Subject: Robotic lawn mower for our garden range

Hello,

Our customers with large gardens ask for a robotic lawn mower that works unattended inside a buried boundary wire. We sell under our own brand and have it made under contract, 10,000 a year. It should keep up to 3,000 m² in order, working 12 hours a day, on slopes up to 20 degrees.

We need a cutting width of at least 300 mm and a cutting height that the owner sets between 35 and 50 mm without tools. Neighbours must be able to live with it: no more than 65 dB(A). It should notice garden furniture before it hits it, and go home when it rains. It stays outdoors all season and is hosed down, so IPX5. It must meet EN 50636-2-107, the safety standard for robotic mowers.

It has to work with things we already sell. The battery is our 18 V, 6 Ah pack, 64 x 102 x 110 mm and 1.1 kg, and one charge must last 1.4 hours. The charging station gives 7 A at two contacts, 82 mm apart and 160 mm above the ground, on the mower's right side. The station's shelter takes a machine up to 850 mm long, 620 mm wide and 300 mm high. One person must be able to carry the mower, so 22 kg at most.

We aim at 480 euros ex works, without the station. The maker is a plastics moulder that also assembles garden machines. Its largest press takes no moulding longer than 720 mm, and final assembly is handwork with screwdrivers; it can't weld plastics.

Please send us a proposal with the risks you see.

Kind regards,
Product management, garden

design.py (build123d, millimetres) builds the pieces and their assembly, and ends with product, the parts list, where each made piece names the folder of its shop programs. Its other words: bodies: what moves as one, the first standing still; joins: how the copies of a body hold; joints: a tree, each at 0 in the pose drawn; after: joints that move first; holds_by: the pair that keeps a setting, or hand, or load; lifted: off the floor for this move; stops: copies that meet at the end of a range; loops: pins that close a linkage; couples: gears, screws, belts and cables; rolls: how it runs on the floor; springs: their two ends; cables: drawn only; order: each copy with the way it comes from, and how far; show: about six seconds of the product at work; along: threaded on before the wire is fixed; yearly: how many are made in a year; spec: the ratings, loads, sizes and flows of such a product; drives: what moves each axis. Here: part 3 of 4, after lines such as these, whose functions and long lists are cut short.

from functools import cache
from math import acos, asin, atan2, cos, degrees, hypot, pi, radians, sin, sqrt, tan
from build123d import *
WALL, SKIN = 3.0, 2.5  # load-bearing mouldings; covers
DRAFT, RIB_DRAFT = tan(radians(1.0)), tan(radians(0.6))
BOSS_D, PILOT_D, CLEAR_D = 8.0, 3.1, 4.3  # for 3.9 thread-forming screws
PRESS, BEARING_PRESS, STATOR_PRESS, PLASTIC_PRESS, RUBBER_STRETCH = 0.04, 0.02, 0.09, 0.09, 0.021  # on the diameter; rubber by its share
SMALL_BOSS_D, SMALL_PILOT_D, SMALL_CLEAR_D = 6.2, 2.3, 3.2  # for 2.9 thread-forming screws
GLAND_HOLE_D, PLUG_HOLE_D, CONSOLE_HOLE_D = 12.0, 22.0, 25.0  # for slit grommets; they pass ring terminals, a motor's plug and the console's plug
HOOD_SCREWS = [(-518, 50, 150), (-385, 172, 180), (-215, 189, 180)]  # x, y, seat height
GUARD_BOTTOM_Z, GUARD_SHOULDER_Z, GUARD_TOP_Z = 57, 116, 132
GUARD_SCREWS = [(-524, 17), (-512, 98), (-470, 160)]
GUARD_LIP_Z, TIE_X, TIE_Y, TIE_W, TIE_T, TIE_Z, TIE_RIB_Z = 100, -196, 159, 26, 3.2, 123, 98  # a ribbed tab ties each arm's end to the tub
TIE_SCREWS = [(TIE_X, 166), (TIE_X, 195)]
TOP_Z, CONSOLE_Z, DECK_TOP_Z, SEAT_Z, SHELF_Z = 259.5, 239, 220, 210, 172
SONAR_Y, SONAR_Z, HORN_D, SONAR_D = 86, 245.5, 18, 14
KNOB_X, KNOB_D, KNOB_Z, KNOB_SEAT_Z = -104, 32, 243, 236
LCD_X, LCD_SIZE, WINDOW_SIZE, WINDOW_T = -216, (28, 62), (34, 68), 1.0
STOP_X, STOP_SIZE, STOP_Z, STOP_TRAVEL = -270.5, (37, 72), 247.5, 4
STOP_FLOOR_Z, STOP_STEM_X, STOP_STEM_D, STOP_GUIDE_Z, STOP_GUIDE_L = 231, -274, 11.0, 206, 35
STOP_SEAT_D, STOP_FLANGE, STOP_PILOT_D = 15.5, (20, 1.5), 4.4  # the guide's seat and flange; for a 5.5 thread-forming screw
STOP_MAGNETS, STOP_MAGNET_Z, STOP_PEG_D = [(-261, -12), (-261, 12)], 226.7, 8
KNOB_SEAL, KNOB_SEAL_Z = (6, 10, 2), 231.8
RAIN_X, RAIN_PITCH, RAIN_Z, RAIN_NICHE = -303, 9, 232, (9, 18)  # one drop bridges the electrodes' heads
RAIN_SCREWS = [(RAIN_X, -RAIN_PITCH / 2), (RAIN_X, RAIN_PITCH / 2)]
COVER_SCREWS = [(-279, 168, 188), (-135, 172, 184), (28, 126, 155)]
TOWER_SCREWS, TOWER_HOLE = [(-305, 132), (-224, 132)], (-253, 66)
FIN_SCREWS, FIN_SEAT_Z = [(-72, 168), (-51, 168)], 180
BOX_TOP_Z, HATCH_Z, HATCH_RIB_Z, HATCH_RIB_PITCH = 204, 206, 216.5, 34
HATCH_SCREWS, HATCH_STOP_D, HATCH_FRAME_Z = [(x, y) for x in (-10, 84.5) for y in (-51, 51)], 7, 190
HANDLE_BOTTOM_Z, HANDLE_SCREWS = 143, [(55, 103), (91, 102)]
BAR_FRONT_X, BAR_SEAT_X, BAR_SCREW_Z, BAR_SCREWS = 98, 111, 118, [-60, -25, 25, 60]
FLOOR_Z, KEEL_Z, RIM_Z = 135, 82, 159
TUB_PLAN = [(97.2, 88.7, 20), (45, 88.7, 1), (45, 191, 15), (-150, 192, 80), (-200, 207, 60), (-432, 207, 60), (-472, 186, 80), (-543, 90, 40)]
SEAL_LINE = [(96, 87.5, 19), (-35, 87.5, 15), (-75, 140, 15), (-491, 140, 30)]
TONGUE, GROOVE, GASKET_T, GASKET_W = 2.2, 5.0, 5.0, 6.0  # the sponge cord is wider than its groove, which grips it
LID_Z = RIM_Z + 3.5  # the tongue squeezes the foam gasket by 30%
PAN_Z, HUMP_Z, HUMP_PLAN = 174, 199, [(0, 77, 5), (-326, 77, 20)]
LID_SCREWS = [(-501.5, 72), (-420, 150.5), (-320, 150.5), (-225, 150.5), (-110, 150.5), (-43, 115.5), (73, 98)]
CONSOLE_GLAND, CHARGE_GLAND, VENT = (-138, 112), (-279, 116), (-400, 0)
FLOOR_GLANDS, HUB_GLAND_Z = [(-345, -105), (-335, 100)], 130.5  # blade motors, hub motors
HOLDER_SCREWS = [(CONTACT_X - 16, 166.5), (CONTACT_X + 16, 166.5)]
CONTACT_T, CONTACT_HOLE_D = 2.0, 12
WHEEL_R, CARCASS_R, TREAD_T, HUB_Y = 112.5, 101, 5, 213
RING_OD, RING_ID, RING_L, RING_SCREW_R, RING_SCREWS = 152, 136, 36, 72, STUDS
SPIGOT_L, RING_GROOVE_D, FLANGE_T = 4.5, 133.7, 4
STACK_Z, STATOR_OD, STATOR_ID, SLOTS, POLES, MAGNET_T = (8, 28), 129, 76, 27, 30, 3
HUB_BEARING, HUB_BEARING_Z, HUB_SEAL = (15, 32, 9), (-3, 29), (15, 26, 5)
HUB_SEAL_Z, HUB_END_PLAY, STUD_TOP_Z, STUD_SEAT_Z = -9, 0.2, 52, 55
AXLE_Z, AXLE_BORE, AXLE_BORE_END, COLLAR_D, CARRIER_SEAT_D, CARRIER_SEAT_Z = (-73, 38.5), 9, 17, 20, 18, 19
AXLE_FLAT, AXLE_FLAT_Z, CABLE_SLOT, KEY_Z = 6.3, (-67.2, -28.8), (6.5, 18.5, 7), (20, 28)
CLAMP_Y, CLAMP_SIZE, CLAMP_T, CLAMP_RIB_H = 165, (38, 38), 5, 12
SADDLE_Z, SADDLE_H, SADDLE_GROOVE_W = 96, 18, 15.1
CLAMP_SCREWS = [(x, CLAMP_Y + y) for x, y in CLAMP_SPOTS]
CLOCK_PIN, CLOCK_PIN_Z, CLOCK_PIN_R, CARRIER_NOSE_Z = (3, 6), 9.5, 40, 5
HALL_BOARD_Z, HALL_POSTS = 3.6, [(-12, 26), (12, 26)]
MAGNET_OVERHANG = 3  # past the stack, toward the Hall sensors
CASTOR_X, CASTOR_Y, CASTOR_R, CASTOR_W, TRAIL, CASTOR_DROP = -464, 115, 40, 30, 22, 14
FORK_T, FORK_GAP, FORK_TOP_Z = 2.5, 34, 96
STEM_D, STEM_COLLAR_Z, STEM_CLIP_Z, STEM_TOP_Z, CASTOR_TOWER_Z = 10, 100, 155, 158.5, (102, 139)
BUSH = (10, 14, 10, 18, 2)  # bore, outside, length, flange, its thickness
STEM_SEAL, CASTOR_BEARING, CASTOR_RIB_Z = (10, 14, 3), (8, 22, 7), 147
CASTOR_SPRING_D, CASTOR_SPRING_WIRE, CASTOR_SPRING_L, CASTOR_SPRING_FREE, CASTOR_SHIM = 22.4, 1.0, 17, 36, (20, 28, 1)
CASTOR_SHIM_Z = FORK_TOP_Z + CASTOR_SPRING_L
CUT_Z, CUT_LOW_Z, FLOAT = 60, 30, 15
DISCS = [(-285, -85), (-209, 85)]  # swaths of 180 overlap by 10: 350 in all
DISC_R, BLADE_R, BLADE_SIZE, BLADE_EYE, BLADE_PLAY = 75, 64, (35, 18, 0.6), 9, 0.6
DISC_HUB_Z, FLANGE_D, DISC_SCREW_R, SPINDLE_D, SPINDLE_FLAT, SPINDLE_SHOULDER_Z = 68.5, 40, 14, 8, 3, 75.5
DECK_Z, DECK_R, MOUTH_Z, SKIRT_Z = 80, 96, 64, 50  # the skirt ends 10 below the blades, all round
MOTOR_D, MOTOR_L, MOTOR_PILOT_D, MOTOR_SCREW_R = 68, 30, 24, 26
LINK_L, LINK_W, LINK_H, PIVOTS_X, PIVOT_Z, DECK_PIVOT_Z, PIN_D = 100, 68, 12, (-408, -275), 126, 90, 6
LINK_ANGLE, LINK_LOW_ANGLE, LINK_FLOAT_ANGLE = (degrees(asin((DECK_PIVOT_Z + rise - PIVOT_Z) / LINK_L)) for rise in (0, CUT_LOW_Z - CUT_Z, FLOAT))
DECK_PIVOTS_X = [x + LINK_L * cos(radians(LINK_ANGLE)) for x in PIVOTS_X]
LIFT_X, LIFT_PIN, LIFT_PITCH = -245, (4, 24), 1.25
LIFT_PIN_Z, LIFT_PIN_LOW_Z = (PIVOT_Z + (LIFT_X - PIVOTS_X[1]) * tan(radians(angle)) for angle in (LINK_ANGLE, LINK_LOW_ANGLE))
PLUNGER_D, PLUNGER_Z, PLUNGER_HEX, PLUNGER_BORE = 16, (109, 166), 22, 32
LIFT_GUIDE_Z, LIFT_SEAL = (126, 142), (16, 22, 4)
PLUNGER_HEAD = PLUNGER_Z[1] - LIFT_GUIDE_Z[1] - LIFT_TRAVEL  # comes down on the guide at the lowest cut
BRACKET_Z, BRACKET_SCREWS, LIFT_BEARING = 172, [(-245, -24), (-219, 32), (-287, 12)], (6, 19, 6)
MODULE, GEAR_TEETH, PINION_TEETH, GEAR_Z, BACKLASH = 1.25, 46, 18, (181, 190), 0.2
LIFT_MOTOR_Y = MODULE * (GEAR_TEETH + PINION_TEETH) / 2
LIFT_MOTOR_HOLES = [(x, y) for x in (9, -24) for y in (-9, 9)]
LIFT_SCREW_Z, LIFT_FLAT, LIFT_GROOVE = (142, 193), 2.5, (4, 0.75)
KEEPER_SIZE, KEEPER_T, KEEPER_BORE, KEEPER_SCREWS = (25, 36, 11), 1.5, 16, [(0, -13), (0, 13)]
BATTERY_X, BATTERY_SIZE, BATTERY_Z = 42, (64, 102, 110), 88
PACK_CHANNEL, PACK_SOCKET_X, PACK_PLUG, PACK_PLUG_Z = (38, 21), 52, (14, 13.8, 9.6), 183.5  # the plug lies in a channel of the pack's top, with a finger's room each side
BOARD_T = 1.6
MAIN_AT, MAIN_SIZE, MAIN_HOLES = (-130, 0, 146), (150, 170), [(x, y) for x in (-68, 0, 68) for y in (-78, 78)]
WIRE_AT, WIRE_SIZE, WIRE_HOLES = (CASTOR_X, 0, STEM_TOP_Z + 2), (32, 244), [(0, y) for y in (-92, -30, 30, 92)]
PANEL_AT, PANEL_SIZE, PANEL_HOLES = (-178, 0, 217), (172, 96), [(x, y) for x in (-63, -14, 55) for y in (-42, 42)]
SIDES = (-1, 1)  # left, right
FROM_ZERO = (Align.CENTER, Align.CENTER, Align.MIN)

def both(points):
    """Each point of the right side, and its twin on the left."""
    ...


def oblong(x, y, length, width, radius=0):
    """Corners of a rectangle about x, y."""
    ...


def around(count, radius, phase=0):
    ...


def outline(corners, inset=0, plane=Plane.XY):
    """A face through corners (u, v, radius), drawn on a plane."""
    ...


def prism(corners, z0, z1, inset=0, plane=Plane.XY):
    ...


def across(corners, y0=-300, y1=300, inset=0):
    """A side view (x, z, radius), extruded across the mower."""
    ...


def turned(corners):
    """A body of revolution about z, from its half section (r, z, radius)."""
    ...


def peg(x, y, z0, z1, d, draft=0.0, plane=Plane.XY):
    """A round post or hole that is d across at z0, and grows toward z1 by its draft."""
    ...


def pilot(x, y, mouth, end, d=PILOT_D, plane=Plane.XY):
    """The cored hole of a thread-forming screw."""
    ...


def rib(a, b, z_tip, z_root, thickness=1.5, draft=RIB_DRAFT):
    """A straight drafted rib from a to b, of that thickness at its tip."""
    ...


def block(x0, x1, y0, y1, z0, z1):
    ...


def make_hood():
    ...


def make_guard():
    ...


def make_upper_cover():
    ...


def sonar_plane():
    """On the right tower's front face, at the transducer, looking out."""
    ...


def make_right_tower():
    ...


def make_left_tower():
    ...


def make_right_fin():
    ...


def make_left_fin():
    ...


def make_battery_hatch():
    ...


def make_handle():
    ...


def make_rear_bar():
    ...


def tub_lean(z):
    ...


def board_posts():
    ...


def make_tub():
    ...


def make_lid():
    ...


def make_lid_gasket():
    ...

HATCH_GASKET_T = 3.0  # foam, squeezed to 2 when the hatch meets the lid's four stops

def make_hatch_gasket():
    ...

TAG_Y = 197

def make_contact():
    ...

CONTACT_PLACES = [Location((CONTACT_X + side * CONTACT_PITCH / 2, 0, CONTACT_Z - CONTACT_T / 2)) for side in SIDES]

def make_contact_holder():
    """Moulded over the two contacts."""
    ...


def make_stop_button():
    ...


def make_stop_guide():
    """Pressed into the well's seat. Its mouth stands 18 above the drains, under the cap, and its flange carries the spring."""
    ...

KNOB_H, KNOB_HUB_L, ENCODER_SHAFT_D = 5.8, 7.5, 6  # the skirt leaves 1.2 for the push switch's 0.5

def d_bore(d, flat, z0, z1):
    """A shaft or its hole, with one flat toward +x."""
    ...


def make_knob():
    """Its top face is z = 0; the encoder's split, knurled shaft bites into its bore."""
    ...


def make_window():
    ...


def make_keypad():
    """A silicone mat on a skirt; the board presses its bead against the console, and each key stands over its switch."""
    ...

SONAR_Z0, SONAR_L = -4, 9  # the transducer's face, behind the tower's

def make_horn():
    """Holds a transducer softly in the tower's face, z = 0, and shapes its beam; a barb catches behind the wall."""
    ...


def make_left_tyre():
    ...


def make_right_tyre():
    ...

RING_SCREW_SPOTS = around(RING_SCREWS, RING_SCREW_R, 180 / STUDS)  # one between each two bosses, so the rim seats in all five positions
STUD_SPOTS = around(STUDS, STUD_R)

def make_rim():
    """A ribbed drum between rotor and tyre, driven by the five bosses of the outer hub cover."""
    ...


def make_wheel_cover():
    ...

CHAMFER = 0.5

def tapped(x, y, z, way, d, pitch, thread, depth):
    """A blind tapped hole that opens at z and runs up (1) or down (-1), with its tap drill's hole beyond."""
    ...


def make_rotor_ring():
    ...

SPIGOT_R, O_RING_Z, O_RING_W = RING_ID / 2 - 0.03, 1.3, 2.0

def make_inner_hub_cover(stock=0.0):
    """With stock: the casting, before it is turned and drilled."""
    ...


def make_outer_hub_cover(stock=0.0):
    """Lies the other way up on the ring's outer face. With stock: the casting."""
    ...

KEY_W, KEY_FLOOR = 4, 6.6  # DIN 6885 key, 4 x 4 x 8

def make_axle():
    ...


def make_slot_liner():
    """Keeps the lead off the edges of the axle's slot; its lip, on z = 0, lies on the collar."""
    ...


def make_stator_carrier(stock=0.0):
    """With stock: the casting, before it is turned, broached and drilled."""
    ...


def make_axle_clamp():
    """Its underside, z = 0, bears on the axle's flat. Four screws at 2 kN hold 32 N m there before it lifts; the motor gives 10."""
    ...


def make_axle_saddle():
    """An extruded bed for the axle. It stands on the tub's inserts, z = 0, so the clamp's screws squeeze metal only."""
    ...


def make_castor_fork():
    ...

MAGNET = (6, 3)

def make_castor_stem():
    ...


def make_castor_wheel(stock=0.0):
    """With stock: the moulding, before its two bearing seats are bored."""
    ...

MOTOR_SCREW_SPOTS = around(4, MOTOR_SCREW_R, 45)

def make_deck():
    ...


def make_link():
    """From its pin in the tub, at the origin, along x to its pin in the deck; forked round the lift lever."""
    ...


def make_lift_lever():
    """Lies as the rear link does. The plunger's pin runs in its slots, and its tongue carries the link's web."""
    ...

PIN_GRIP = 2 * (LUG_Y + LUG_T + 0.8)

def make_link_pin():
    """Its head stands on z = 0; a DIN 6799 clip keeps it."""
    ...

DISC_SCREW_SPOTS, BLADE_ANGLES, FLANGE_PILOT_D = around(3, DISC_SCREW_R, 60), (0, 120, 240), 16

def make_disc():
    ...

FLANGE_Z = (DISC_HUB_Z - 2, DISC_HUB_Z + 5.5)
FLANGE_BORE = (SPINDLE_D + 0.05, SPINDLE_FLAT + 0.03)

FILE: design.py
def make_disc_flange(cast=False):
    """Keyed to the spindle by its flat. As cast, it has only a cored hole for the broach."""
    with BuildPart() as flange:
        add(turned([(0, FLANGE_Z[0]), (FLANGE_PILOT_D / 2 - 0.1, FLANGE_Z[0]), (FLANGE_PILOT_D / 2, DISC_HUB_Z), (FLANGE_D / 2, DISC_HUB_Z), (FLANGE_D / 2 - 0.15, FLANGE_Z[1]),
                    (7.2, FLANGE_Z[1]), (7, SPINDLE_SHOULDER_Z), (0, SPINDLE_SHOULDER_Z)]))
        if cast:
            add(peg(-0.5, 0, FLANGE_Z[0], SPINDLE_SHOULDER_Z, 6.6, 1.1 * DRAFT), mode=Mode.SUBTRACT)
        else:
            add([d_bore(*FLANGE_BORE, FLANGE_Z[0], SPINDLE_SHOULDER_Z), *[peg(x, y, DISC_HUB_Z, FLANGE_Z[1], 4) for x, y in DISC_SCREW_SPOTS]], mode=Mode.SUBTRACT)
    return flange.part


BLADE_HOLE_D, BLADE_BEVEL = 5.8, 20


def make_blade():
    """Swings about its eye, at the origin; both long edges are ground, as the discs run both ways."""
    length, width, t = BLADE_SIZE
    run = t / tan(radians(BLADE_BEVEL))
    with BuildPart() as blade:
        add(prism([(-width / 2, 0), (width / 2, 0), (width / 2 - run, t), (run - width / 2, t)], -BLADE_EYE, length - BLADE_EYE, plane=Plane.YZ))
        with Locations((0, 0, t)):
            Hole(BLADE_HOLE_D / 2)
    return blade.part


SHOULDER_D, SHOULDER_L, BLADE_SCREW_HEAD, BLADE_SCREW_L, BLADE_SOCKET = 5.5, BLADE_SIZE[2] + BLADE_PLAY, (9.5, 2.6), 7.2, (3, 1.8)
BLANK_R, RELIEF_R, BLADE_THREAD_Z = 1.77, 1.55, -SHOULDER_L - 0.9  # the M4 is rolled up to a relief under the shoulder


def make_blade_screw():
    (head_d, head_h), (across_flats, depth) = BLADE_SCREW_HEAD, BLADE_SOCKET
    with BuildPart() as screw:
        add(turned([(0, head_h), (head_d / 2 - 1, head_h), (head_d / 2, head_h - 1), (head_d / 2, 0), (SHOULDER_D / 2, 0), (SHOULDER_D / 2, -SHOULDER_L), (RELIEF_R, -SHOULDER_L),
                    (RELIEF_R, BLADE_THREAD_Z), (2, BLADE_THREAD_Z), (2, -BLADE_SCREW_L + 0.4), (1.6, -BLADE_SCREW_L), (0, -BLADE_SCREW_L)]))
        with BuildSketch(Plane.XY.offset(head_h)):
            RegularPolygon(across_flats / 2, 6, major_radius=False)
        extrude(amount=-depth, mode=Mode.SUBTRACT)
    return screw.part


# ======================================================================== Lift drive

PLUNGER_THREAD = 28


def make_plunger():
    """The lift screw's nut; its hexagon runs between the bracket's cheeks."""
    z0, z1 = PLUNGER_Z
    with BuildPart() as plunger:
        with BuildSketch(Plane.XY.offset(z1 - PLUNGER_HEAD)):
            RegularPolygon(PLUNGER_HEX / 2, 6, major_radius=False, rotation=30)
        extrude(amount=PLUNGER_HEAD)
        add(turned([(0, z0), (PLUNGER_D / 2 - 0.8, z0), (PLUNGER_D / 2, z0 + 1.5), (PLUNGER_D / 2, z1 - 1), (0, z1 - 1)]))
        add([tapped(0, 0, z1, -1, 8, 1.2, PLUNGER_THREAD, PLUNGER_BORE), peg(0, LIFT_PIN_Z, -10, 10, LIFT_PIN[0], plane=Plane.XZ)], mode=Mode.SUBTRACT)
    return plunger.part


LIFT_COLLAR_Z, LIFT_RELIEF_Z, LIFT_CLIP_Z = (171, BRACKET_Z + WALL), 168, GEAR_Z[1]


def make_lift_screw():
    """M8 below the collar; above it the bearing's seat, the gear's flat and the groove of a DIN 6799 clip."""
    (z0, z1), (c0, c1), r, (groove_d, groove_w) = LIFT_SCREW_Z, LIFT_COLLAR_Z, LIFT_BEARING[0] / 2, LIFT_GROOVE
    with BuildPart() as screw:
        add(turned([(0, z0), (3.2, z0), (4, z0 + 0.8), (4, LIFT_RELIEF_Z), (3.1, LIFT_RELIEF_Z), (3.1, c0), (4.75, c0), (4.75, c1), (r, c1),
                    (r, LIFT_CLIP_Z), (groove_d / 2, LIFT_CLIP_Z), (groove_d / 2, LIFT_CLIP_Z + groove_w), (r, LIFT_CLIP_Z + groove_w), (r, z1 - 0.4), (r - 0.4, z1), (0, z1)]))
        add(block(LIFT_FLAT, 5, -5, 5, GEAR_Z[0], z1), mode=Mode.SUBTRACT)
    return screw.part


def gear_face(teeth):
    """Involute teeth of 20 degrees, the first one on +x."""
    pitch, pressure = MODULE * teeth / 2, radians(20)
    base, root, tip = pitch * cos(pressure), pitch - 1.25 * MODULE, pitch + MODULE
    involute = lambda r: tan(acos(base / r)) - acos(base / r)
    half = lambda r: (pi * MODULE - BACKLASH) / (4 * pitch) + involute(pitch) - involute(max(r, base))
    start = max(base, root)
    radii = [start + (tip - start) * f for f in (0, 0.15, 0.4, 0.7, 1)]
    spot = lambda r, angle: Vector(r * cos(angle), r * sin(angle))
    edges = []
    for k in range(teeth):
        mid, step = 2 * pi * k / teeth, 2 * pi / teeth
        edges += [Edge.make_spline([spot(r, mid + way * half(r)) for r in radii]) for way in SIDES]
        edges.append(Edge.make_three_point_arc(spot(tip, mid - half(tip)), spot(tip, mid), spot(tip, mid + half(tip))))
        edges.append(Edge.make_three_point_arc(spot(root, mid + half(root)), spot(root, mid + step / 2), spot(root, mid + step - half(root))))
        if root < base:
            edges += [Edge.make_line(spot(root, mid + way * half(root)), spot(base, mid + way * half(base))) for way in SIDES]
    return Face(Wire.combine(edges)[0])


GEAR_FACE = 7
PINION_FOOT_Z = GEAR_Z[1] - GEAR_FACE - 0.8


def make_lift_gear():
    (z0, z1), rim = GEAR_Z, MODULE * GEAR_TEETH / 2 - 4
    with BuildPart() as gear:
        extrude(Pos(0, 0, z1 - GEAR_FACE) * gear_face(GEAR_TEETH), amount=GEAR_FACE, dir=(0, 0, 1))
        add(peg(0, 0, z1 - SKIN, z0, 2 * rim, DRAFT), mode=Mode.SUBTRACT)
        add(peg(0, 0, z0, z1 - 1, 10, DRAFT))
        add([rib(a, b, z1 - 4, z1 - 1, 1.5) for a, b in zip(around(6, 4), around(6, rim + 1))])
        add(d_bore(LIFT_BEARING[0] + 0.05, LIFT_FLAT + 0.03, z0, z1), mode=Mode.SUBTRACT)
    return gear.part


def make_lift_pinion():
    """Its flange runs under the gear's teeth, which keep it on its shaft."""
    z0, z1 = GEAR_Z
    with BuildPart() as pinion:
        extrude(Pos(0, 0, PINION_FOOT_Z) * gear_face(PINION_TEETH), amount=z1 + 0.5 - PINION_FOOT_Z, dir=(0, 0, 1))
        add(peg(0, 0, z0, PINION_FOOT_Z, MODULE * (PINION_TEETH + 2) + 0.6))
        add(peg(0, 0, z1 - 2, z0, 15.2, DRAFT), mode=Mode.SUBTRACT)
        add(peg(0, 0, z0 - 2, z1 - 1, 10.6, DRAFT))
        add(d_bore(6 - PLASTIC_PRESS, LIFT_FLAT - PLASTIC_PRESS / 2, z0 - 2, z1 + 1), mode=Mode.SUBTRACT)
    return pinion.part


LIFT_SEAT_D, KEEPER_Z = LIFT_BEARING[1] - PLASTIC_PRESS, BRACKET_Z + WALL + LIFT_BEARING[2]


def make_lift_bracket(stock=0.0):
    """With stock: the moulding, before the bearing's seat is bored."""
    top, seat = BRACKET_Z + WALL, LIFT_SEAT_D
    plan = [(LIFT_X + 16, -30, 6), (LIFT_X + 33, 26, 8), (LIFT_X + 33, 40, 6), (LIFT_X + 16, 58, 6), (LIFT_X - 32, 58, 6), (LIFT_X - 50, 10, 8), (LIFT_X - 12, -30, 6)]
    cheek_x = PLUNGER_HEX / 2 + 1.7
    with BuildPart() as bracket:
        add(prism(plan, BRACKET_Z, top))
        add([peg(LIFT_X, 0, KEEPER_Z, top - 1, seat + 5, DRAFT), *[peg(LIFT_X + x, y, KEEPER_Z, top - 1, SMALL_BOSS_D, DRAFT) for x, y in KEEPER_SCREWS]])
        add([rib((LIFT_X + side * cheek_x, -9), (LIFT_X + side * cheek_x, 9), LIFT_GUIDE_Z[1] + 1, BRACKET_Z + 1, 2.4) for side in SIDES])
        add([peg(LIFT_X, 0, top, KEEPER_Z, seat - 2 * stock, DRAFT * bool(stock)), peg(LIFT_X, 0, BRACKET_Z, top, seat - 4), peg(LIFT_X, LIFT_MOTOR_Y, BRACKET_Z, top, 9)], mode=Mode.SUBTRACT)
        add([pilot(LIFT_X + x, y, KEEPER_Z, BRACKET_Z, SMALL_PILOT_D) for x, y in KEEPER_SCREWS], mode=Mode.SUBTRACT)
        add([peg(LIFT_X + x, LIFT_MOTOR_Y + y, BRACKET_Z, top, 3.4) for x, y in LIFT_MOTOR_HOLES], mode=Mode.SUBTRACT)
        add([peg(x, y, BRACKET_Z, top, CLEAR_D) for x, y in BRACKET_SCREWS], mode=Mode.SUBTRACT)
    return bracket.part


def make_bearing_keeper():
    """Holds the lift bearing down when the plunger is run onto its lower stop."""
    with BuildPart() as keeper:
        with BuildSketch():
            RectangleRounded(*KEEPER_SIZE)
            Circle(KEEPER_BORE / 2, mode=Mode.SUBTRACT)
            with Locations(*KEEPER_SCREWS):
                Circle(SMALL_CLEAR_D / 2, mode=Mode.SUBTRACT)
        extrude(amount=KEEPER_T)
    return keeper.part


# ======================================================================== Boards

# Sockets with their plugs in: length, width, height. Mini-Fit Jr. stands upright; the JST sockets lie open toward +x
POWER_PLUG, BATTERY_PLUG = (9.6, 18, 22), (9.6, 13.8, 22)
CHARGE_PLUG, SIGNAL_PLUG, CONSOLE_PLUG, SENSOR_PLUG = (14, 7.9, 8.5), (13, 17.4, 6), (13, 22.4, 6), (9, 6, 4.8)
# x, y and turn of each socket on its board
BATTERY_SOCKET, CHARGE_SOCKET = (62, 0, 0), (-48, 80, 90)
HUB_SOCKETS, BLADE_SOCKETS = [(62, -42, 0), (62, 42, 0)], [(-62, -58, 0), (-62, 58, 0)]
LIFT_SOCKET, WIRE_SOCKET, CONSOLE_SOCKET = (-70, -35, 180), (-40, -80, -90), (30, 80, 90)
WIRE_BOARD_SOCKET = (11, -60, 0)
PANEL_SOCKET, SONAR_SOCKETS, RAIN_SOCKET = (5, -43, -90), [(-75, -45, -90), (-75, 45, 90)], (-83, 31, 180)  # under the display board
SOCKET_PINS_IN, CHARGE_PITCH, CHARGE_PIN_D = 2.5, 3.96, 1.7  # JST VH
ENCODER_LUG_Y, ENCODER_LUG_D = 5.6, 2.6  # for the lugs of an EC11 encoder

HALL_OUTLINE, HALL_T, HALL_R, HALL_PADS_Y = [(20, 21.5, 2), (20, 59, 1), (8, 63.4, 1), (-8, 63.4, 1), (-20, 59, 1), (-20, 21.5, 2)], 1.0, 61, 27


def bare_board(corners, holes, thickness=BOARD_T):
    with BuildPart() as board:
        extrude(outline(corners), amount=thickness, dir=(0, 0, 1))
        with Locations(*[(x, y, thickness) for x, y in holes]):
            Hole(SMALL_CLEAR_D / 2)
    return board.part


def make_main_board():
    x, y, _ = CHARGE_SOCKET
    with BuildPart() as board:
        add(bare_board(oblong(0, 0, *MAIN_SIZE, 3), MAIN_HOLES))
        with Locations(*[(x + side * CHARGE_PITCH / 2, y + SOCKET_PINS_IN - CHARGE_PLUG[0] / 2, BOARD_T) for side in SIDES]):
            Hole(CHARGE_PIN_D / 2)
    return board.part


def make_boundary_board():
    return bare_board(oblong(0, 0, *WIRE_SIZE, 3), WIRE_HOLES)


def make_display_board():
    with BuildPart() as board:
        add(bare_board(oblong(0, 0, *PANEL_SIZE, 3), PANEL_HOLES))
        with Locations(*[(KNOB_X - PANEL_AT[0], side * ENCODER_LUG_Y, BOARD_T) for side in SIDES]):
            Hole(ENCODER_LUG_D / 2)
    return board.part


def make_hall_board():
    return bare_board(HALL_OUTLINE, HALL_POSTS, HALL_T)


STOP_SPRING_Z = STOP_FLOOR_Z + STOP_FLANGE[1]
STOP_SPRING_D, STOP_SPRING_WIRE, STOP_SPRING_L, STOP_SPRING_FREE = 18.5, 1.1, STOP_Z - 2 - STOP_SPRING_Z, 20
PAD_SIZE, PAD_Y = (56, 26, 12), 34  # two of soft open-cell foam, squeezed to 8 by about 25 N


def make_stop_spring():
    return ring(STOP_SPRING_D - 2 * STOP_SPRING_WIRE, STOP_SPRING_D, STOP_SPRING_L)


def make_castor_spring():
    return ring(CASTOR_SPRING_D - 2 * CASTOR_SPRING_WIRE, CASTOR_SPRING_D, CASTOR_SPRING_L)


def make_battery_pad():
    with BuildPart() as pad:
        with BuildSketch():
            RectangleRounded(*PAD_SIZE[:2], 6)
        extrude(amount=PAD_SIZE[2])
    return pad.part


# ======================================================================== Bought parts

def ring(bore, outside, width):
    """A washer, spacer, insert or seal that stands on z = 0."""
    with BuildPart() as part:
        Cylinder(outside / 2, width, align=FROM_ZERO)
        Cylinder(bore / 2, width, align=FROM_ZERO, mode=Mode.SUBTRACT)
    return part.part


def socket_screw(d, length, head, across_flats, depth):
    with BuildPart() as screw:
        add(turned([(0, -length), (0.38 * d, -length), (d / 2, 0.12 * d - length), (d / 2, 0), *head, (0, head[-1][1])]))
        with BuildSketch(Plane.XY.offset(head[-1][1])):
            RegularPolygon(across_flats / 2, 6, major_radius=False)
        extrude(amount=-depth, mode=Mode.SUBTRACT)
    return screw.part


def make_cap_screw(d, length):
    head, key = {5: (8.5, 4), 8: (13, 6)}[d]
    return socket_screw(d, length, [(head / 2, 0), (head / 2, 0.9 * d), (0.45 * head, d)], key, 0.55 * d)


def make_button_screw(d, length):
    return socket_screw(d, length, [(0.95 * d, 0), (0.95 * d, 0.08 * d), (0.86 * d, 0.22 * d), (0.42 * d, 0.55 * d)], {3: 2, 4: 2.5}[d], 0.33 * d)


def make_tapping_screw(d, length):
    with BuildPart() as screw:
        add(turned([(0, -length), (0.1 * d, -length), (d / 2, 0.8 * d - length), (d / 2, 0), (0.95 * d, 0), (0.95 * d, 0.48 * d), (0.63 * d, 0.83 * d), (0, 0.83 * d)]))
        with BuildSketch(Plane.XY.offset(0.83 * d)):
            Rectangle(d, 0.22 * d)
            Rectangle(0.22 * d, d)
        extrude(amount=-0.45 * d, mode=Mode.SUBTRACT)
    return screw.part


def make_nut(d, across_flats, height, collar=0.0):
    with BuildPart() as nut:
        with BuildSketch():
            RegularPolygon(across_flats / 2, 6, major_radius=False)
        extrude(amount=height)
        if collar:
            add(peg(0, 0, height, height + collar, 0.94 * across_flats, -0.37))
        add(peg(0, 0, 0, height + collar, d), mode=Mode.SUBTRACT)
    return nut.part


def make_insert(d, length):
    return turned([(d / 2, 0), (d / 2 + 0.5, 0), (d / 2 + 0.5, -length), (d / 2, -length)])


def make_e_clip(groove, outside, thickness):
    """Open toward +x."""
    with BuildPart() as clip:
        with BuildSketch():
            Circle(outside / 2)
            Circle(groove / 2, mode=Mode.SUBTRACT)
            Polygon((0, -0.4 * groove), (outside, -0.8 * groove), (outside, 0.8 * groove), (0, 0.4 * groove), align=None, mode=Mode.SUBTRACT)
        extrude(amount=thickness)
    return clip.part


def make_bearing_inner(bore, outside, width):
    return ring(bore, bore + 0.32 * (outside - bore), width)


def make_bearing_outer(bore, outside, width):
    """With its balls and sunk seals."""
    r0, r1, r2 = (bore + 0.35 * (outside - bore)) / 2, (bore + 0.72 * (outside - bore)) / 2, outside / 2
    return turned([(r0, 0.3), (r1, 0.3), (r1, 0), (r2, 0), (r2, width), (r1, width), (r1, width - 0.3), (r0, width - 0.3)])


def make_shaft_seal(bore, outside, width, bite=0.1):
    """Its lip, at z = width, is drawn into the shaft by its bite."""
    r0, r1 = bore / 2, outside / 2
    return turned([(r0 + 0.6, 0), (r1, 0), (r1, width), (r1 - 0.7, width), (r1 - 0.7, 1.2), (r0 + 1, 1.2), (r0 + 0.9, width), (r0 - bite, width), (r0 - bite, width - 0.8)])


def make_o_ring(bore, cord):
    with BuildPart() as seal:
        Torus((bore + cord) / 2, cord / 2)
    return seal.part


def make_bush():
    bore, outside, length, flange, thickness = BUSH
    return turned([(bore / 2 + 0.02, -thickness), (flange / 2, -thickness), (flange / 2, 0), (outside / 2, 0), (outside / 2, length - CHAMFER), (outside / 2 - CHAMFER, length), (bore / 2 + 0.02, length)])


def make_rod(d, length):
    return turned([(0, 0), (d / 2 - 0.2, 0), (d / 2, 0.2), (d / 2, length - 0.2), (d / 2 - 0.2, length), (0, length)])


def make_key():
    with BuildPart() as key:
        with BuildSketch(Plane.XZ.offset(-KEY_FLOOR)):
            with Locations((0, sum(KEY_Z) / 2)):
                SlotOverall(KEY_Z[1] - KEY_Z[0], KEY_W, rotation=90)
        extrude(amount=-KEY_W)
    return key.part


def make_grooved_pin(d, length):
    """Its middle third is swelled by the grooves."""
    r, swell, third = d / 2, d / 2 + 0.04, length / 3
    return turned([(0, 0), (r - 0.2, 0), (r, 0.2), (r, third - 1), (swell, third), (swell, 2 * third), (r, 2 * third + 1), (r, length - 0.2), (r - 0.2, length), (0, length)])


LEAD_D, WIRE_D, WIRE_OFFSET, GLAND_H, GLAND_SQUEEZE = 5, 2.5, 1.7, 10, 0.1


def make_gland(hole_d, wall, bores, height=GLAND_H):
    """Pushed into its hole from +z, until its barb is behind the wall; bores are (x, diameter)."""
    hole = hole_d / 2
    seat = hole + GLAND_SQUEEZE * (hole - LEAD_D / 2)
    with BuildPart() as gland:
        add(turned([(0, -wall - 3), (hole - 0.5, -wall - 3), (seat + 0.6, -wall - 0.5), (seat + 0.6, -wall), (seat, -wall), (seat, 0), (hole + 2.5, 0), (hole + 2.5, 2), (6, 2.5),
                    (4.2, height), (0, height)]))
        for x, d in bores:
            add(peg(x, 0, -wall - 3, height, d + 0.05), mode=Mode.SUBTRACT)
    return gland.part


def make_axle_bung():
    """Seals the axle's bore, from z = 0 up, round the lead."""
    r, bore = LEAD_D / 2 + 0.02, AXLE_BORE / 2
    return turned([(r, -2), (bore + 2, -2), (bore + 2, 0), (bore + 0.45, 0), (bore + 0.45, 8), (bore - 0.4, 10), (r, 10)])


TERMINAL_L, TERMINAL_T, TERMINAL_BARREL = 11, 0.8, 3.8


def make_ring_terminal():
    """Its eye lies on z = 0, and its barrel opens toward +x."""
    with BuildPart() as terminal:
        add([peg(0, 0, 0, TERMINAL_T, 6), block(0, TERMINAL_L - 4, -1.6, 1.6, 0, TERMINAL_T), peg(0, TERMINAL_BARREL / 2, TERMINAL_L - 5, TERMINAL_L, TERMINAL_BARREL, plane=Plane.YZ)])
        add(peg(0, 0, 0, TERMINAL_T, SMALL_CLEAR_D), mode=Mode.SUBTRACT)
    return terminal.part


@cache
def make_stator_core():
    yoke, shoe = STATOR_ID / 2 + 5, STATOR_OD / 2 - 2.5
    with BuildPart() as core:
        with BuildSketch(Plane.XY.offset(STACK_Z[0])):
            Circle(STATOR_OD / 2)
            Circle(STATOR_ID / 2, mode=Mode.SUBTRACT)
            with Locations((0, -STATOR_ID / 2)):
                Rectangle(CLOCK_PIN[0] + 0.1, 2 * (CLOCK_PIN_R + 0.3) - STATOR_ID, mode=Mode.SUBTRACT)
            with PolarLocations(0, SLOTS, 90):
                Polygon((yoke, -2.1), (shoe, -4.3), (shoe + 0.7, -1), (shoe + 4, -1), (shoe + 4, 1), (shoe + 0.7, 1), (shoe, 4.3), (yoke, 2.1), align=None, mode=Mode.SUBTRACT)
        extrude(amount=STACK_Z[1] - STACK_Z[0])
    return core.part


WINDING_HEAD = 4


def make_stator_winding():
    z0, z1, yoke, shoe = STACK_Z[0] - WINDING_HEAD, STACK_Z[1] + WINDING_HEAD, STATOR_ID / 2 + 6, STATOR_OD / 2 - 3.5
    with BuildPart() as coil:
        loft([outline(oblong(0, (z0 + z1) / 2, width, z1 - z0, 3), plane=Plane.XZ.offset(r)) for r, width in ((yoke, 9.6), (shoe, 13.4))], ruled=True)
        add(make_stator_core(), mode=Mode.SUBTRACT)
    with BuildPart() as winding:
        add([coil.part.rotate(Axis.Z, 360 * k / SLOTS) for k in range(SLOTS)])
        add(Pos(0, 0, z0 + 0.5) * ring(2 * yoke - 1.5, 2 * yoke + 3, 2))  # the phases' links
    return winding.part


def make_magnet_set():
    inside = RING_ID / 2 - MAGNET_T
    with BuildPart() as magnets:
        add(Pos(0, 0, STACK_Z[0] - MAGNET_OVERHANG) * ring(2 * inside, RING_ID - 0.06, STACK_Z[1] - STACK_Z[0] + MAGNET_OVERHANG))
        with Locations((0, 0, STACK_Z[0])), PolarLocations(inside + 1, POLES):
            Box(6, 1, 30, align=FROM_ZERO, mode=Mode.SUBTRACT)
    return magnets.part


MOTOR_OUTLET_Z, MOTOR_OUTLET_L, MOTOR_THREAD, SPINDLE_Z = DECK_Z + 20, 6, 9, (FLANGE_Z[0] + 0.5, DECK_Z + MOTOR_L - 5)


def make_blade_motor():
    """Its lead leaves toward +y."""
    r, top = MOTOR_D / 2, DECK_Z + MOTOR_L
    with BuildPart() as motor:
        add(turned([(5.05, DECK_Z - WALL), (MOTOR_PILOT_D / 2, DECK_Z - WALL), (MOTOR_PILOT_D / 2, DECK_Z), (r, DECK_Z), (r, DECK_Z + 10), (r - 1, DECK_Z + 10), (r - 1, top - 8),
                    (r, top - 8), (r, top - 2, 3), (12, top - 2), (11, top), (0, top), (0, SPINDLE_Z[1] + 0.5), (5.05, SPINDLE_Z[1] + 0.5)]))
        add(peg(0, MOTOR_OUTLET_Z, -r + 3, -r - MOTOR_OUTLET_L, 10, plane=Plane.XZ))
        add([peg(x, y, DECK_Z, DECK_Z + MOTOR_THREAD, 4) for x, y in MOTOR_SCREW_SPOTS], mode=Mode.SUBTRACT)
    return motor.part


def make_blade_spindle():
    with BuildPart() as spindle:
        add([d_bore(SPINDLE_D, SPINDLE_FLAT, SPINDLE_Z[0], SPINDLE_SHOULDER_Z), peg(0, 0, SPINDLE_SHOULDER_Z, SPINDLE_Z[1], 10)])
        add(peg(0, 0, SPINDLE_Z[0], SPINDLE_Z[0] + MOTOR_THREAD, 4), mode=Mode.SUBTRACT)
    return spindle.part


LIFT_MOTOR_END, LIFT_MOTOR_AXIS_Z = -64, BRACKET_Z - 12.5


def make_lift_motor():
    with BuildPart() as motor:
        add([prism(oblong(-8, 0, 46, 32, 3), BRACKET_Z - 23, BRACKET_Z), peg(0, LIFT_MOTOR_AXIS_Z, -30, LIFT_MOTOR_END, 24.4, plane=Plane.YZ)])
        add([peg(0, 0, BRACKET_Z - 20, BRACKET_Z, 6.1), *[peg(x, y, BRACKET_Z - 6, BRACKET_Z, 3) for x, y in LIFT_MOTOR_HOLES]], mode=Mode.SUBTRACT)
    return motor.part


def make_lift_motor_shaft():
    with BuildPart() as shaft:
        add([peg(0, 0, BRACKET_Z - 19.5, GEAR_Z[0] - 2, 6), d_bore(6, LIFT_FLAT, GEAR_Z[0] - 2, GEAR_Z[1])])
    return shaft.part


BATTERY_OUTLET, PACK_PLUG_NOSE = (PACK_SOCKET_X - PACK_PLUG[0], 0, PACK_PLUG_Z), (10, 12.6, 8.4)


def make_battery_plug():
    """Its shoulder, x = 0, stops on the pack's socket; a rib keys its nose, and the barb of its latch catches in the socket's roof."""
    (length, width, height), (nose_l, nose_w, nose_h) = PACK_PLUG, PACK_PLUG_NOSE
    with BuildPart() as connector:
        add([block(-length, 0, -width / 2, width / 2, -height / 2, height / 2), block(0, nose_l, -nose_w / 2, nose_w / 2, -nose_h / 2, nose_h / 2),
             block(0, nose_l, 2, 4, nose_h / 2, height / 2), block(-length + 2, -1, -2, 2, height / 2, height / 2 + 2),
             across([(5, nose_h / 2), (8, nose_h / 2), (5, nose_h / 2 + 0.5)], -3, 1)])
    return connector.part


def make_battery():
    (length, width, height), (channel_w, channel_h) = BATTERY_SIZE, PACK_CHANNEL
    top = BATTERY_Z + height
    with BuildPart() as battery:
        add(prism(oblong(BATTERY_X, 0, length, width, 6), BATTERY_Z, top))
        fillet(battery.edges().group_by(Axis.Z)[-1], 3)
        add(block(0, PACK_SOCKET_X, -channel_w / 2, channel_w / 2, top - channel_h, top), mode=Mode.SUBTRACT)
        add(Pos(PACK_SOCKET_X, 0, PACK_PLUG_Z) * make_battery_plug(), mode=Mode.SUBTRACT)
        add([block(BATTERY_X - 20, BATTERY_X + 20, side * width / 2 - 1.5, side * width / 2 + 1.5, z, z + 3) for side in SIDES for z in (170, 176, 182)], mode=Mode.SUBTRACT)
    return battery.part


def make_connector(size):
    """A keyed socket on the board, z = 0, with its latched plug."""
    length, width, height = size
    with BuildPart() as connector:
        if height > length:
            add([block(-length / 2, length / 2, -width / 2, width / 2, 0, 12.8), block(0.5 - length / 2, length / 2 - 0.5, 0.5 - width / 2, width / 2 - 0.5, 12.8, height),
                 block(length / 2 - 1, length / 2 + 2, -2, 2, 9, height - 3)])
        else:
            add([block(-length / 2, length / 2 - 3, -width / 2, width / 2, 0, height), block(0, length / 2, 0.5 - width / 2, width / 2 - 0.5, 0.6, height - 0.6)])
    return connector.part


PANEL_TOP_Z = PANEL_AT[2] + BOARD_T
LCD_MODULE = (36, 70, 6)


def make_display():
    top = CONSOLE_Z - SKIN - 0.2
    with BuildPart() as display:
        add(prism(oblong(0, 0, *LCD_MODULE[:2], 1), top - LCD_MODULE[2], top))
        add([block(side * 15 - 1.25, side * 15 + 1.25, -11.5, 11.5, PANEL_TOP_Z, top - 1) for side in SIDES])
    return display.part


def make_encoder():
    with BuildPart() as encoder:
        add([block(-6, 6, -6, 6, PANEL_TOP_Z, PANEL_TOP_Z + 6.5), peg(0, 0, PANEL_TOP_Z, PANEL_TOP_Z + 11.5, 7.6)])
        add(peg(0, 0, PANEL_TOP_Z + 2, PANEL_TOP_Z + 12, ENCODER_SHAFT_D + 0.06), mode=Mode.SUBTRACT)
    return encoder.part


def make_encoder_shaft():
    with BuildPart() as shaft:
        add(peg(0, 0, PANEL_TOP_Z + 2, KNOB_Z - 2, ENCODER_SHAFT_D))
        add(block(-0.5, 0.5, -4, 4, KNOB_Z - KNOB_HUB_L, KNOB_Z), mode=Mode.SUBTRACT)
    return shaft.part


# ======================================================================== Places

HERE = Location()
X, Y, Z = Vector(1, 0, 0), Vector(0, 1, 0), Vector(0, 0, 1)


def facing(spot, way):
    """A place whose z points that way: a screw put there has its head on that side."""
    return Plane(spot, z_dir=way).location


def hub(side):
    return Plane((0, side * HUB_Y, WHEEL_R), x_dir=X * -side, z_dir=Y * side).location


def castor(side):
    return Pos(CASTOR_X, side * CASTOR_Y)


def on_castor_axle(side, y, way=1):
    return castor(side) * facing((TRAIL, y, CASTOR_R), Y * way)


def sonar(side):
    face = sonar_plane()
    return facing(Vector(face.origin.X, side * face.origin.Y, face.origin.Z), Vector(face.z_dir.X, side * face.z_dir.Y, face.z_dir.Z))


def on_board(at, socket, under=False):
    x, y, turn = socket
    return Pos(at[0] + x, at[1] + y, at[2] + (0 if under else BOARD_T)) * Rot(Z=turn) * Rot(X=180 * under)


HUBS, DISC_PLACES = [hub(side) for side in SIDES], [Pos(x, y) for x, y in DISCS]
BLADE_PLACES = [disc * Rot(Z=angle) * Pos(BLADE_R, 0, CUT_Z) for disc in DISC_PLACES for angle in BLADE_ANGLES]
LINK_PLACES = [Pos(x, 0, PIVOT_Z) * Rot(Y=-LINK_ANGLE) for x in PIVOTS_X]
LINK_WAY = Plane(LINK_PLACES[0]).x_dir
PINS = [(PIVOTS_X[0], PIVOT_Z, 1), (PIVOTS_X[1], PIVOT_Z, 1), (DECK_PIVOTS_X[0], DECK_PIVOT_Z, 1), (DECK_PIVOTS_X[1], DECK_PIVOT_Z, -1)]  # x, z, side of the head
LIFT, LIFT_MOTOR = Pos(LIFT_X, 0), Pos(LIFT_X, LIFT_MOTOR_Y)
PINION = LIFT_MOTOR * Rot(Z=180 / PINION_TEETH)
UPSIDE_DOWN = Rot(X=180)
HUB_GLAND_Y = SEAL_LINE[0][1] + TONGUE / 2 + RIB_DRAFT * (RIM_Z - HUB_GLAND_Z)
HOLDER_SCREW_Y = TUB_PLAN[4][1] - WALL - tub_lean(HOLDER_SCREWS[0][1] - 2)
CASTOR_SPACER = (FORK_GAP - CASTOR_W) / 2
RAIN_TERMINALS = [Plane((x, y, RAIN_Z - SKIN), x_dir=Y * side, z_dir=-Z).location for side, (x, y) in zip(SIDES, RAIN_SCREWS)]
CHARGE_TERMINALS = [at * Pos(0, TAG_Y, CONTACT_T) * Rot(Z=-90) for at in CONTACT_PLACES]
LARGE_WASHER, LOCK_WASHER, STOP_WASHER = (4.3, 12, 1.0), (4.4, 7.6, 1.8), (6.4, 18, 1.6)

if __name__ == "__main__":
    housing_screw, board_screw = make_tapping_screw(3.9, 13), make_tapping_screw(2.9, 9.5)
    m4x10, m4x8, m3x6, m5x12 = make_button_screw(4, 10), make_button_screw(4, 8), make_button_screw(3, 6), make_cap_screw(5, 12)
    gland, bush, link, pin, blade, blade_screw = make_gland(PLUG_HOLE_D, WALL, [(0, LEAD_D)]), make_bush(), make_link(), make_link_pin(), make_blade(), make_blade_screw()
    lock_nut, m3_lock_nut, magnet, terminal = make_nut(8, 13, 6.8, 2.4), make_nut(3, 5.5, 2.4, 1.6), make_rod(*MAGNET), make_ring_terminal()

    def copies(piece, places):
        return [place * piece for place in places]

    assembly = Compound(children=[
        # Chassis and covers
        HERE * make_tub(),  # Tub-1
        HERE * make_lid(),  # Lid-1
        Pos(Z=LID_Z - GASKET_T) * make_lid_gasket(),  # Lid gasket-1
        *copies(housing_screw, [Pos(x, y, LID_Z + SKIN) for x, y in both(LID_SCREWS)]),  # Lid screw
        HERE * make_hood(),  # Hood-1
        *copies(housing_screw, [facing((x, y, z - WALL), -Z) for x, y, z in both(HOOD_SCREWS)]),  # Hood screw
        HERE * make_guard(),  # Guard-1
        *copies(housing_screw, [facing((x, y, GUARD_TOP_Z - WALL), -Z) for x, y in both(GUARD_SCREWS)]),  # Guard screw
        *copies(housing_screw, [facing((x, y, TIE_Z - TIE_T), -Z) for x, y in both(TIE_SCREWS)]),  # Tie screw
        HERE * make_upper_cover(),  # Upper cover-1
        *copies(housing_screw, [facing((x, y, z - WALL), -Z) for x, y, z in both(COVER_SCREWS)]),  # Cover screw
        HERE * make_left_tower(),  # Left tower-1
        HERE * make_right_tower(),  # Right tower-1
        *copies(housing_screw, [facing((x, y, SEAT_Z - SKIN), -Z) for x, y in both(TOWER_SCREWS)]),  # Tower screw
        HERE * make_left_fin(),  # Left fin-1
        HERE * make_right_fin(),  # Right fin-1
        *copies(housing_screw, [facing((x, y, FIN_SEAT_Z - WALL), -Z) for x, y in both(FIN_SCREWS)]),  # Fin screw
        HERE * make_handle(),  # Handle-1
        *copies(make_tapping_screw(3.9, 19), [facing((x, y, HANDLE_BOTTOM_Z - WALL), -Z) for x, y in both(HANDLE_SCREWS)]),  # Handle screw
        HERE * make_rear_bar(),  # Rear bar-1
        *copies(housing_screw, [facing((BAR_SEAT_X + WALL, y, BAR_SCREW_Z), X) for y in BAR_SCREWS]),  # Bar screw
        HERE * make_battery_hatch(),  # Battery hatch-1
        Pos(Z=HATCH_Z - HATCH_GASKET_T) * make_hatch_gasket(),  # Hatch gasket-1
        *copies(housing_screw, [Pos(x, y, HATCH_Z + WALL) for x, y in HATCH_SCREWS]),  # Hatch screw
        # Drive wheels
        HUBS[0] * make_left_tyre(),  # Left tyre-1
        HUBS[1] * make_right_tyre(),  # Right tyre-1
        *copies(make_rim(), HUBS),  # Rim
        *copies(make_wheel_cover(), HUBS),  # Wheel cover
        *copies(m5x12, [at * Pos(x, y, STUD_SEAT_Z) for at in HUBS for x, y in STUD_SPOTS]),  # Wheel screw
        *copies(make_axle(), HUBS),  # Axle
        *copies(make_key(), HUBS),  # Axle key
        *copies(make_slot_liner(), [at * Plane((0, COLLAR_D / 2, sum(CABLE_SLOT[:2]) / 2), x_dir=Z, z_dir=Y).location for at in HUBS]),  # Slot liner
        *copies(make_axle_bung(), [at * Pos(Z=AXLE_Z[0]) for at in HUBS]),  # Axle bung
        *copies(make_stator_carrier(), HUBS),  # Stator carrier
        *copies(make_rod(*CLOCK_PIN), [at * facing((0, -CLOCK_PIN_R, CLOCK_PIN_Z), Y) for at in HUBS]),  # Stator pin
        *copies(make_stator_core(), HUBS),  # Stator core
        *copies(make_stator_winding(), HUBS),  # Stator winding
        *copies(make_hall_board(), [at * Pos(Z=HALL_BOARD_Z) * Rot(Y=180) for at in HUBS]),  # Hall board
        *copies(m3x6, [at * Pos(x, y, HALL_BOARD_Z - HALL_T) * UPSIDE_DOWN for at in HUBS for x, y in HALL_POSTS]),  # Hall board screw
        *copies(make_rotor_ring(), HUBS),  # Rotor ring
        *copies(make_magnet_set(), HUBS),  # Rotor magnets
        *copies(make_inner_hub_cover(), HUBS),  # Inner hub cover
        *copies(make_outer_hub_cover(), [at * Pos(Z=RING_L) * UPSIDE_DOWN for at in HUBS]),  # Outer hub cover
        *copies(m4x10, [at * Pos(x, y, -FLANGE_T) * UPSIDE_DOWN for at in HUBS for x, y in RING_SCREW_SPOTS]),  # Inner hub screw
        *copies(m4x10, [at * Pos(x, y, RING_L + FLANGE_T) for at in HUBS for x, y in RING_SCREW_SPOTS]),  # Outer hub screw
        *copies(make_o_ring(133, 1.5), [at * Pos(Z=z) for at in HUBS for z in (O_RING_Z + O_RING_W / 2, RING_L - O_RING_Z - O_RING_W / 2)]),  # Hub O-ring
        *copies(make_bearing_inner(*HUB_BEARING), [at * Pos(Z=z) for at in HUBS for z in HUB_BEARING_Z]),  # Hub bearing inner
        *copies(make_bearing_outer(*HUB_BEARING), [at * Pos(Z=z) for at in HUBS for z in HUB_BEARING_Z]),  # Hub bearing outer
        *copies(make_shaft_seal(*HUB_SEAL), [at * Pos(Z=HUB_SEAL_Z) for at in HUBS]),  # Hub seal
        *copies(make_axle_saddle(), [Pos(0, side * CLAMP_Y, SADDLE_Z) for side in SIDES]),  # Axle saddle
        *copies(make_axle_clamp(), [Pos(0, side * CLAMP_Y, WHEEL_R + AXLE_FLAT) for side in SIDES]),  # Axle clamp
        *copies(make_insert(5, 8), [Pos(x, y, SADDLE_Z) for x, y in both(CLAMP_SCREWS)]),  # Clamp insert
        *copies(make_cap_screw(5, 35), [Pos(x, y, WHEEL_R + AXLE_FLAT + CLAMP_T) for x, y in both(CLAMP_SCREWS)]),  # Clamp screw
        # Castors
        *copies(make_castor_stem(), [castor(side) for side in SIDES]),  # Castor stem
        *copies(make_castor_fork(), [castor(side) for side in SIDES]),  # Castor fork
        *copies(lock_nut, [castor(side) * Pos(Z=FORK_TOP_Z - FORK_T) * UPSIDE_DOWN for side in SIDES]),  # Stem nut
        *copies(bush, [castor(side) * at for side in SIDES for at in (Pos(Z=CASTOR_TOWER_Z[0]), Pos(Z=CASTOR_TOWER_Z[1]) * UPSIDE_DOWN)]),  # Castor bush
        *copies(make_shaft_seal(*STEM_SEAL), [castor(side) * Pos(Z=CASTOR_TOWER_Z[0] + BUSH[2]) for side in SIDES]),  # Stem seal
        *copies(make_castor_spring(), [castor(side) * Pos(Z=FORK_TOP_Z) for side in SIDES]),  # Castor spring
        *copies(ring(*CASTOR_SHIM), [castor(side) * Pos(Z=CASTOR_SHIM_Z) for side in SIDES]),  # Castor shim
        *copies(make_e_clip(8, 16, 1), [castor(side) * Pos(Z=STEM_CLIP_Z) * Rot(Z=180) for side in SIDES]),  # Stem clip
        *copies(magnet, [castor(side) * Pos(Z=STEM_TOP_Z - 2) for side in SIDES]),  # Stem magnet
        *copies(make_castor_wheel(), [on_castor_axle(side, 0) for side in SIDES]),  # Castor wheel
        *copies(make_bearing_inner(*CASTOR_BEARING), [on_castor_axle(side, way * CASTOR_W / 2, -way) for side in SIDES for way in SIDES]),  # Castor bearing inner
        *copies(make_bearing_outer(*CASTOR_BEARING), [on_castor_axle(side, way * CASTOR_W / 2, -way) for side in SIDES for way in SIDES]),  # Castor bearing outer
        *copies(ring(8.1, 12, CASTOR_W - 2 * CASTOR_BEARING[2]), [on_castor_axle(side, CASTOR_BEARING[2] - CASTOR_W / 2) for side in SIDES]),  # Castor sleeve
        *copies(ring(8.1, 12, CASTOR_SPACER), [on_castor_axle(side, way * CASTOR_W / 2, way) for side in SIDES for way in SIDES]),  # Castor spacer
        *copies(make_cap_screw(8, 50), [on_castor_axle(side, side * (FORK_GAP / 2 + FORK_T), side) for side in SIDES]),  # Castor bolt
        *copies(lock_nut, [on_castor_axle(side, -side * (FORK_GAP / 2 + FORK_T), -side) for side in SIDES]),  # Castor nut
        # Cutting deck
        HERE * make_deck(),  # Deck-1
        *copies(link, LINK_PLACES),  # Link
        LINK_PLACES[1] * make_lift_lever(),  # Lift lever-1
        *copies(pin, [facing((x, side * PIN_GRIP / 2, z), Y * side) for x, z, side in PINS]),  # Link pin
        *copies(make_e_clip(5, 11, 0.7), [Plane((x, -side * PIN_GRIP / 2, z), x_dir=X if z == PIVOT_Z else -Z, z_dir=Y * -side).location for x, z, side in PINS]),  # Link clip
        *copies(make_blade_motor(), [at * Rot(Z=90 - 90 * side) for at, side in zip(DISC_PLACES, SIDES)]),  # Blade motor
        *copies(make_blade_spindle(), DISC_PLACES),  # Blade spindle
        *copies(m4x10, [at * Pos(x, y, DECK_Z - WALL) * UPSIDE_DOWN for at in DISC_PLACES for x, y in MOTOR_SCREW_SPOTS]),  # Motor screw
        *copies(make_disc_flange(), DISC_PLACES),  # Disc flange
        *copies(ring(*LARGE_WASHER), [at * Pos(Z=FLANGE_Z[0]) * UPSIDE_DOWN for at in DISC_PLACES]),  # Spindle washer
        *copies(ring(*LOCK_WASHER), [at * Pos(Z=FLANGE_Z[0] - LARGE_WASHER[2]) * UPSIDE_DOWN for at in DISC_PLACES]),  # Spindle lock washer
        *copies(m4x10, [at * Pos(Z=FLANGE_Z[0] - LARGE_WASHER[2] - LOCK_WASHER[2]) * UPSIDE_DOWN for at in DISC_PLACES]),  # Spindle screw
        *copies(make_disc(), DISC_PLACES),  # Disc
        *copies(m4x8, [at * Pos(x, y, DISC_HUB_Z - SKIN) * UPSIDE_DOWN for at in DISC_PLACES for x, y in DISC_SCREW_SPOTS]),  # Disc screw
        *copies(make_insert(4, 6), [at * Pos(Z=SHOULDER_L) * UPSIDE_DOWN for at in BLADE_PLACES]),  # Disc insert
        *copies(blade, BLADE_PLACES),  # Blade
        *copies(blade_screw, [at * UPSIDE_DOWN for at in BLADE_PLACES]),  # Blade screw
        # Lift drive
        LIFT * make_plunger(),  # Plunger-1
        LIFT * facing((0, -LIFT_PIN[1] / 2, LIFT_PIN_Z), Y) * make_grooved_pin(*LIFT_PIN),  # Lift pin-1
        LIFT * Pos(Z=LIFT_GUIDE_Z[1] - LIFT_SEAL[2]) * make_shaft_seal(*LIFT_SEAL, 0.4),  # Plunger seal-1
        LIFT * make_lift_screw(),  # Lift screw-1
        LIFT * Pos(Z=BRACKET_Z + WALL) * make_bearing_inner(*LIFT_BEARING),  # Lift bearing inner-1
        LIFT * Pos(Z=BRACKET_Z + WALL) * make_bearing_outer(*LIFT_BEARING),  # Lift bearing outer-1
        LIFT * make_lift_gear(),  # Lift gear-1
        LIFT * Pos(Z=LIFT_CLIP_Z) * make_e_clip(4, 9, 0.7),  # Lift clip-1

        LIFT * Pos(Z=KEEPER_Z) * make_bearing_keeper(),  # Bearing keeper-1
        *copies(board_screw, [LIFT * Pos(x, y, KEEPER_Z + KEEPER_T) for x, y in KEEPER_SCREWS]),  # Keeper screw
        HERE * make_lift_bracket(),  # Lift bracket-1
        *copies(housing_screw, [Pos(x, y, BRACKET_Z + WALL) for x, y in BRACKET_SCREWS]),  # Bracket screw
        LIFT_MOTOR * make_lift_motor(),  # Lift motor-1
        PINION * make_lift_motor_shaft(),  # Lift motor shaft-1
        PINION * make_lift_pinion(),  # Lift pinion-1
        *copies(make_button_screw(3, 8), [LIFT_MOTOR * Pos(x, y, BRACKET_Z + WALL) for x, y in LIFT_MOTOR_HOLES]),  # Lift motor screw
        # Supply, boards and sensors
        HERE * make_battery(),  # Battery-1
        *copies(make_battery_pad(), [Pos(BATTERY_X, side * PAD_Y, BATTERY_Z + BATTERY_SIZE[2]) for side in SIDES]),  # Battery pad
        Pos(PACK_SOCKET_X, 0, PACK_PLUG_Z) * make_battery_plug(),  # Battery plug-1
        HERE * make_contact_holder(),  # Contact holder-1
        *copies(make_contact(), CONTACT_PLACES),  # Contact
        *copies(make_tapping_screw(2.9, 13), [facing((x, HOLDER_SCREW_Y, z), -Y) for x, z in HOLDER_SCREWS]),  # Holder screw
        *copies(terminal, CHARGE_TERMINALS),  # Charge terminal
        *copies(make_button_screw(3, 8), [at * Pos(Z=TERMINAL_T) for at in CHARGE_TERMINALS]),  # Terminal screw
        *copies(m3_lock_nut, [at * Pos(Z=-CONTACT_T) * UPSIDE_DOWN for at in CHARGE_TERMINALS]),  # Terminal nut
        Pos(MAIN_AT) * make_main_board(),  # Main board-1
        Pos(WIRE_AT) * make_boundary_board(),  # Boundary board-1
        *copies(board_screw, [Pos(x, y, z + BOARD_T) for x, y, z in board_posts()]),  # Board screw
        on_board(MAIN_AT, BATTERY_SOCKET) * make_connector(BATTERY_PLUG),  # Battery connector-1
        on_board(MAIN_AT, CHARGE_SOCKET) * make_connector(CHARGE_PLUG),  # Charge connector-1
        *copies(make_connector(POWER_PLUG), [on_board(MAIN_AT, socket) for socket in HUB_SOCKETS + BLADE_SOCKETS]),  # Motor connector
        *copies(make_connector(SIGNAL_PLUG), [on_board(MAIN_AT, LIFT_SOCKET), on_board(MAIN_AT, WIRE_SOCKET), on_board(WIRE_AT, WIRE_BOARD_SOCKET)]),  # Signal connector
        *copies(make_connector(CONSOLE_PLUG), [on_board(MAIN_AT, CONSOLE_SOCKET), on_board(PANEL_AT, PANEL_SOCKET, True)]),  # Console connector
        *copies(make_connector(SENSOR_PLUG), [on_board(PANEL_AT, socket, True) for socket in (*SONAR_SOCKETS, RAIN_SOCKET)]),  # Sensor connector
        *copies(gland, [facing((0, side * HUB_GLAND_Y, HUB_GLAND_Z), Y * side) for side in SIDES]),  # Hub gland
        *copies(gland, [facing((x, y, FLOOR_Z), -Z) for x, y in FLOOR_GLANDS]),  # Floor gland
        Pos(*CONSOLE_GLAND, PAN_Z) * make_gland(CONSOLE_HOLE_D, SKIN, [(0, LEAD_D)]),  # Console gland-1
        Pos(*CHARGE_GLAND, PAN_Z) * make_gland(GLAND_HOLE_D, SKIN, [(side * WIRE_OFFSET, WIRE_D) for side in SIDES]),  # Charge gland-1
        Pos(*VENT, PAN_Z) * make_gland(GLAND_HOLE_D, SKIN, [], 5),  # Vent-1
        *copies(make_horn(), [sonar(side) for side in SIDES]),  # Horn
        *copies(make_rod(SONAR_D, SONAR_L), [sonar(side) * Pos(Z=SONAR_Z0 - SONAR_L) for side in SIDES]),  # Transducer
        *copies(make_button_screw(3, 8), [Pos(x, y, RAIN_Z) for x, y in RAIN_SCREWS]),  # Rain electrode
        *copies(terminal, RAIN_TERMINALS),  # Rain terminal
        *copies(m3_lock_nut, [at * Pos(Z=TERMINAL_T) for at in RAIN_TERMINALS]),  # Electrode nut
        # Console
        Pos(PANEL_AT) * make_display_board(),  # Display board-1
        *copies(board_screw, [Pos(PANEL_AT) * Pos(x, y) * UPSIDE_DOWN for x, y in PANEL_HOLES]),  # Panel screw
        Pos(LCD_X, 0) * make_display(),  # Display-1
        Pos(LCD_X, 0, CONSOLE_Z - WINDOW_T) * make_window(),  # Window-1
        HERE * make_keypad(),  # Keypad-1
        Pos(KNOB_X, 0) * make_encoder(),  # Encoder-1
        Pos(KNOB_X, 0) * make_encoder_shaft(),  # Encoder shaft-1
        Pos(KNOB_X, 0, KNOB_SEAL_Z) * make_shaft_seal(*KNOB_SEAL),  # Knob seal-1
        Pos(KNOB_X, 0, KNOB_Z) * make_knob(),  # Knob-1
        HERE * make_stop_button(),  # Stop button-1
        Pos(STOP_STEM_X, 0) * make_stop_guide(),  # Stop guide-1
        Pos(STOP_STEM_X, 0, STOP_SPRING_Z) * make_stop_spring(),  # Stop spring-1
        *copies(magnet, [Pos(x, y, STOP_MAGNET_Z) for x, y in STOP_MAGNETS]),  # Stop magnet
        Pos(STOP_STEM_X, 0, STOP_GUIDE_Z) * UPSIDE_DOWN * ring(*STOP_WASHER),  # Stop washer-1
        Pos(STOP_STEM_X, 0, STOP_GUIDE_Z - STOP_WASHER[2]) * UPSIDE_DOWN * make_tapping_screw(5.5, 13),  # Stop screw-1
    ])


# ======================================================================== The product

HANDS = ("left", "right")
RED, GREY, BLACK = "#c4242b plastic", "#414143 plastic", "#29292b plastic"


def made(name, material, finish, **more):
    return {name: {"folder": name.lower().replace(" ", "_"), "material": material, "finish": finish, **more}}
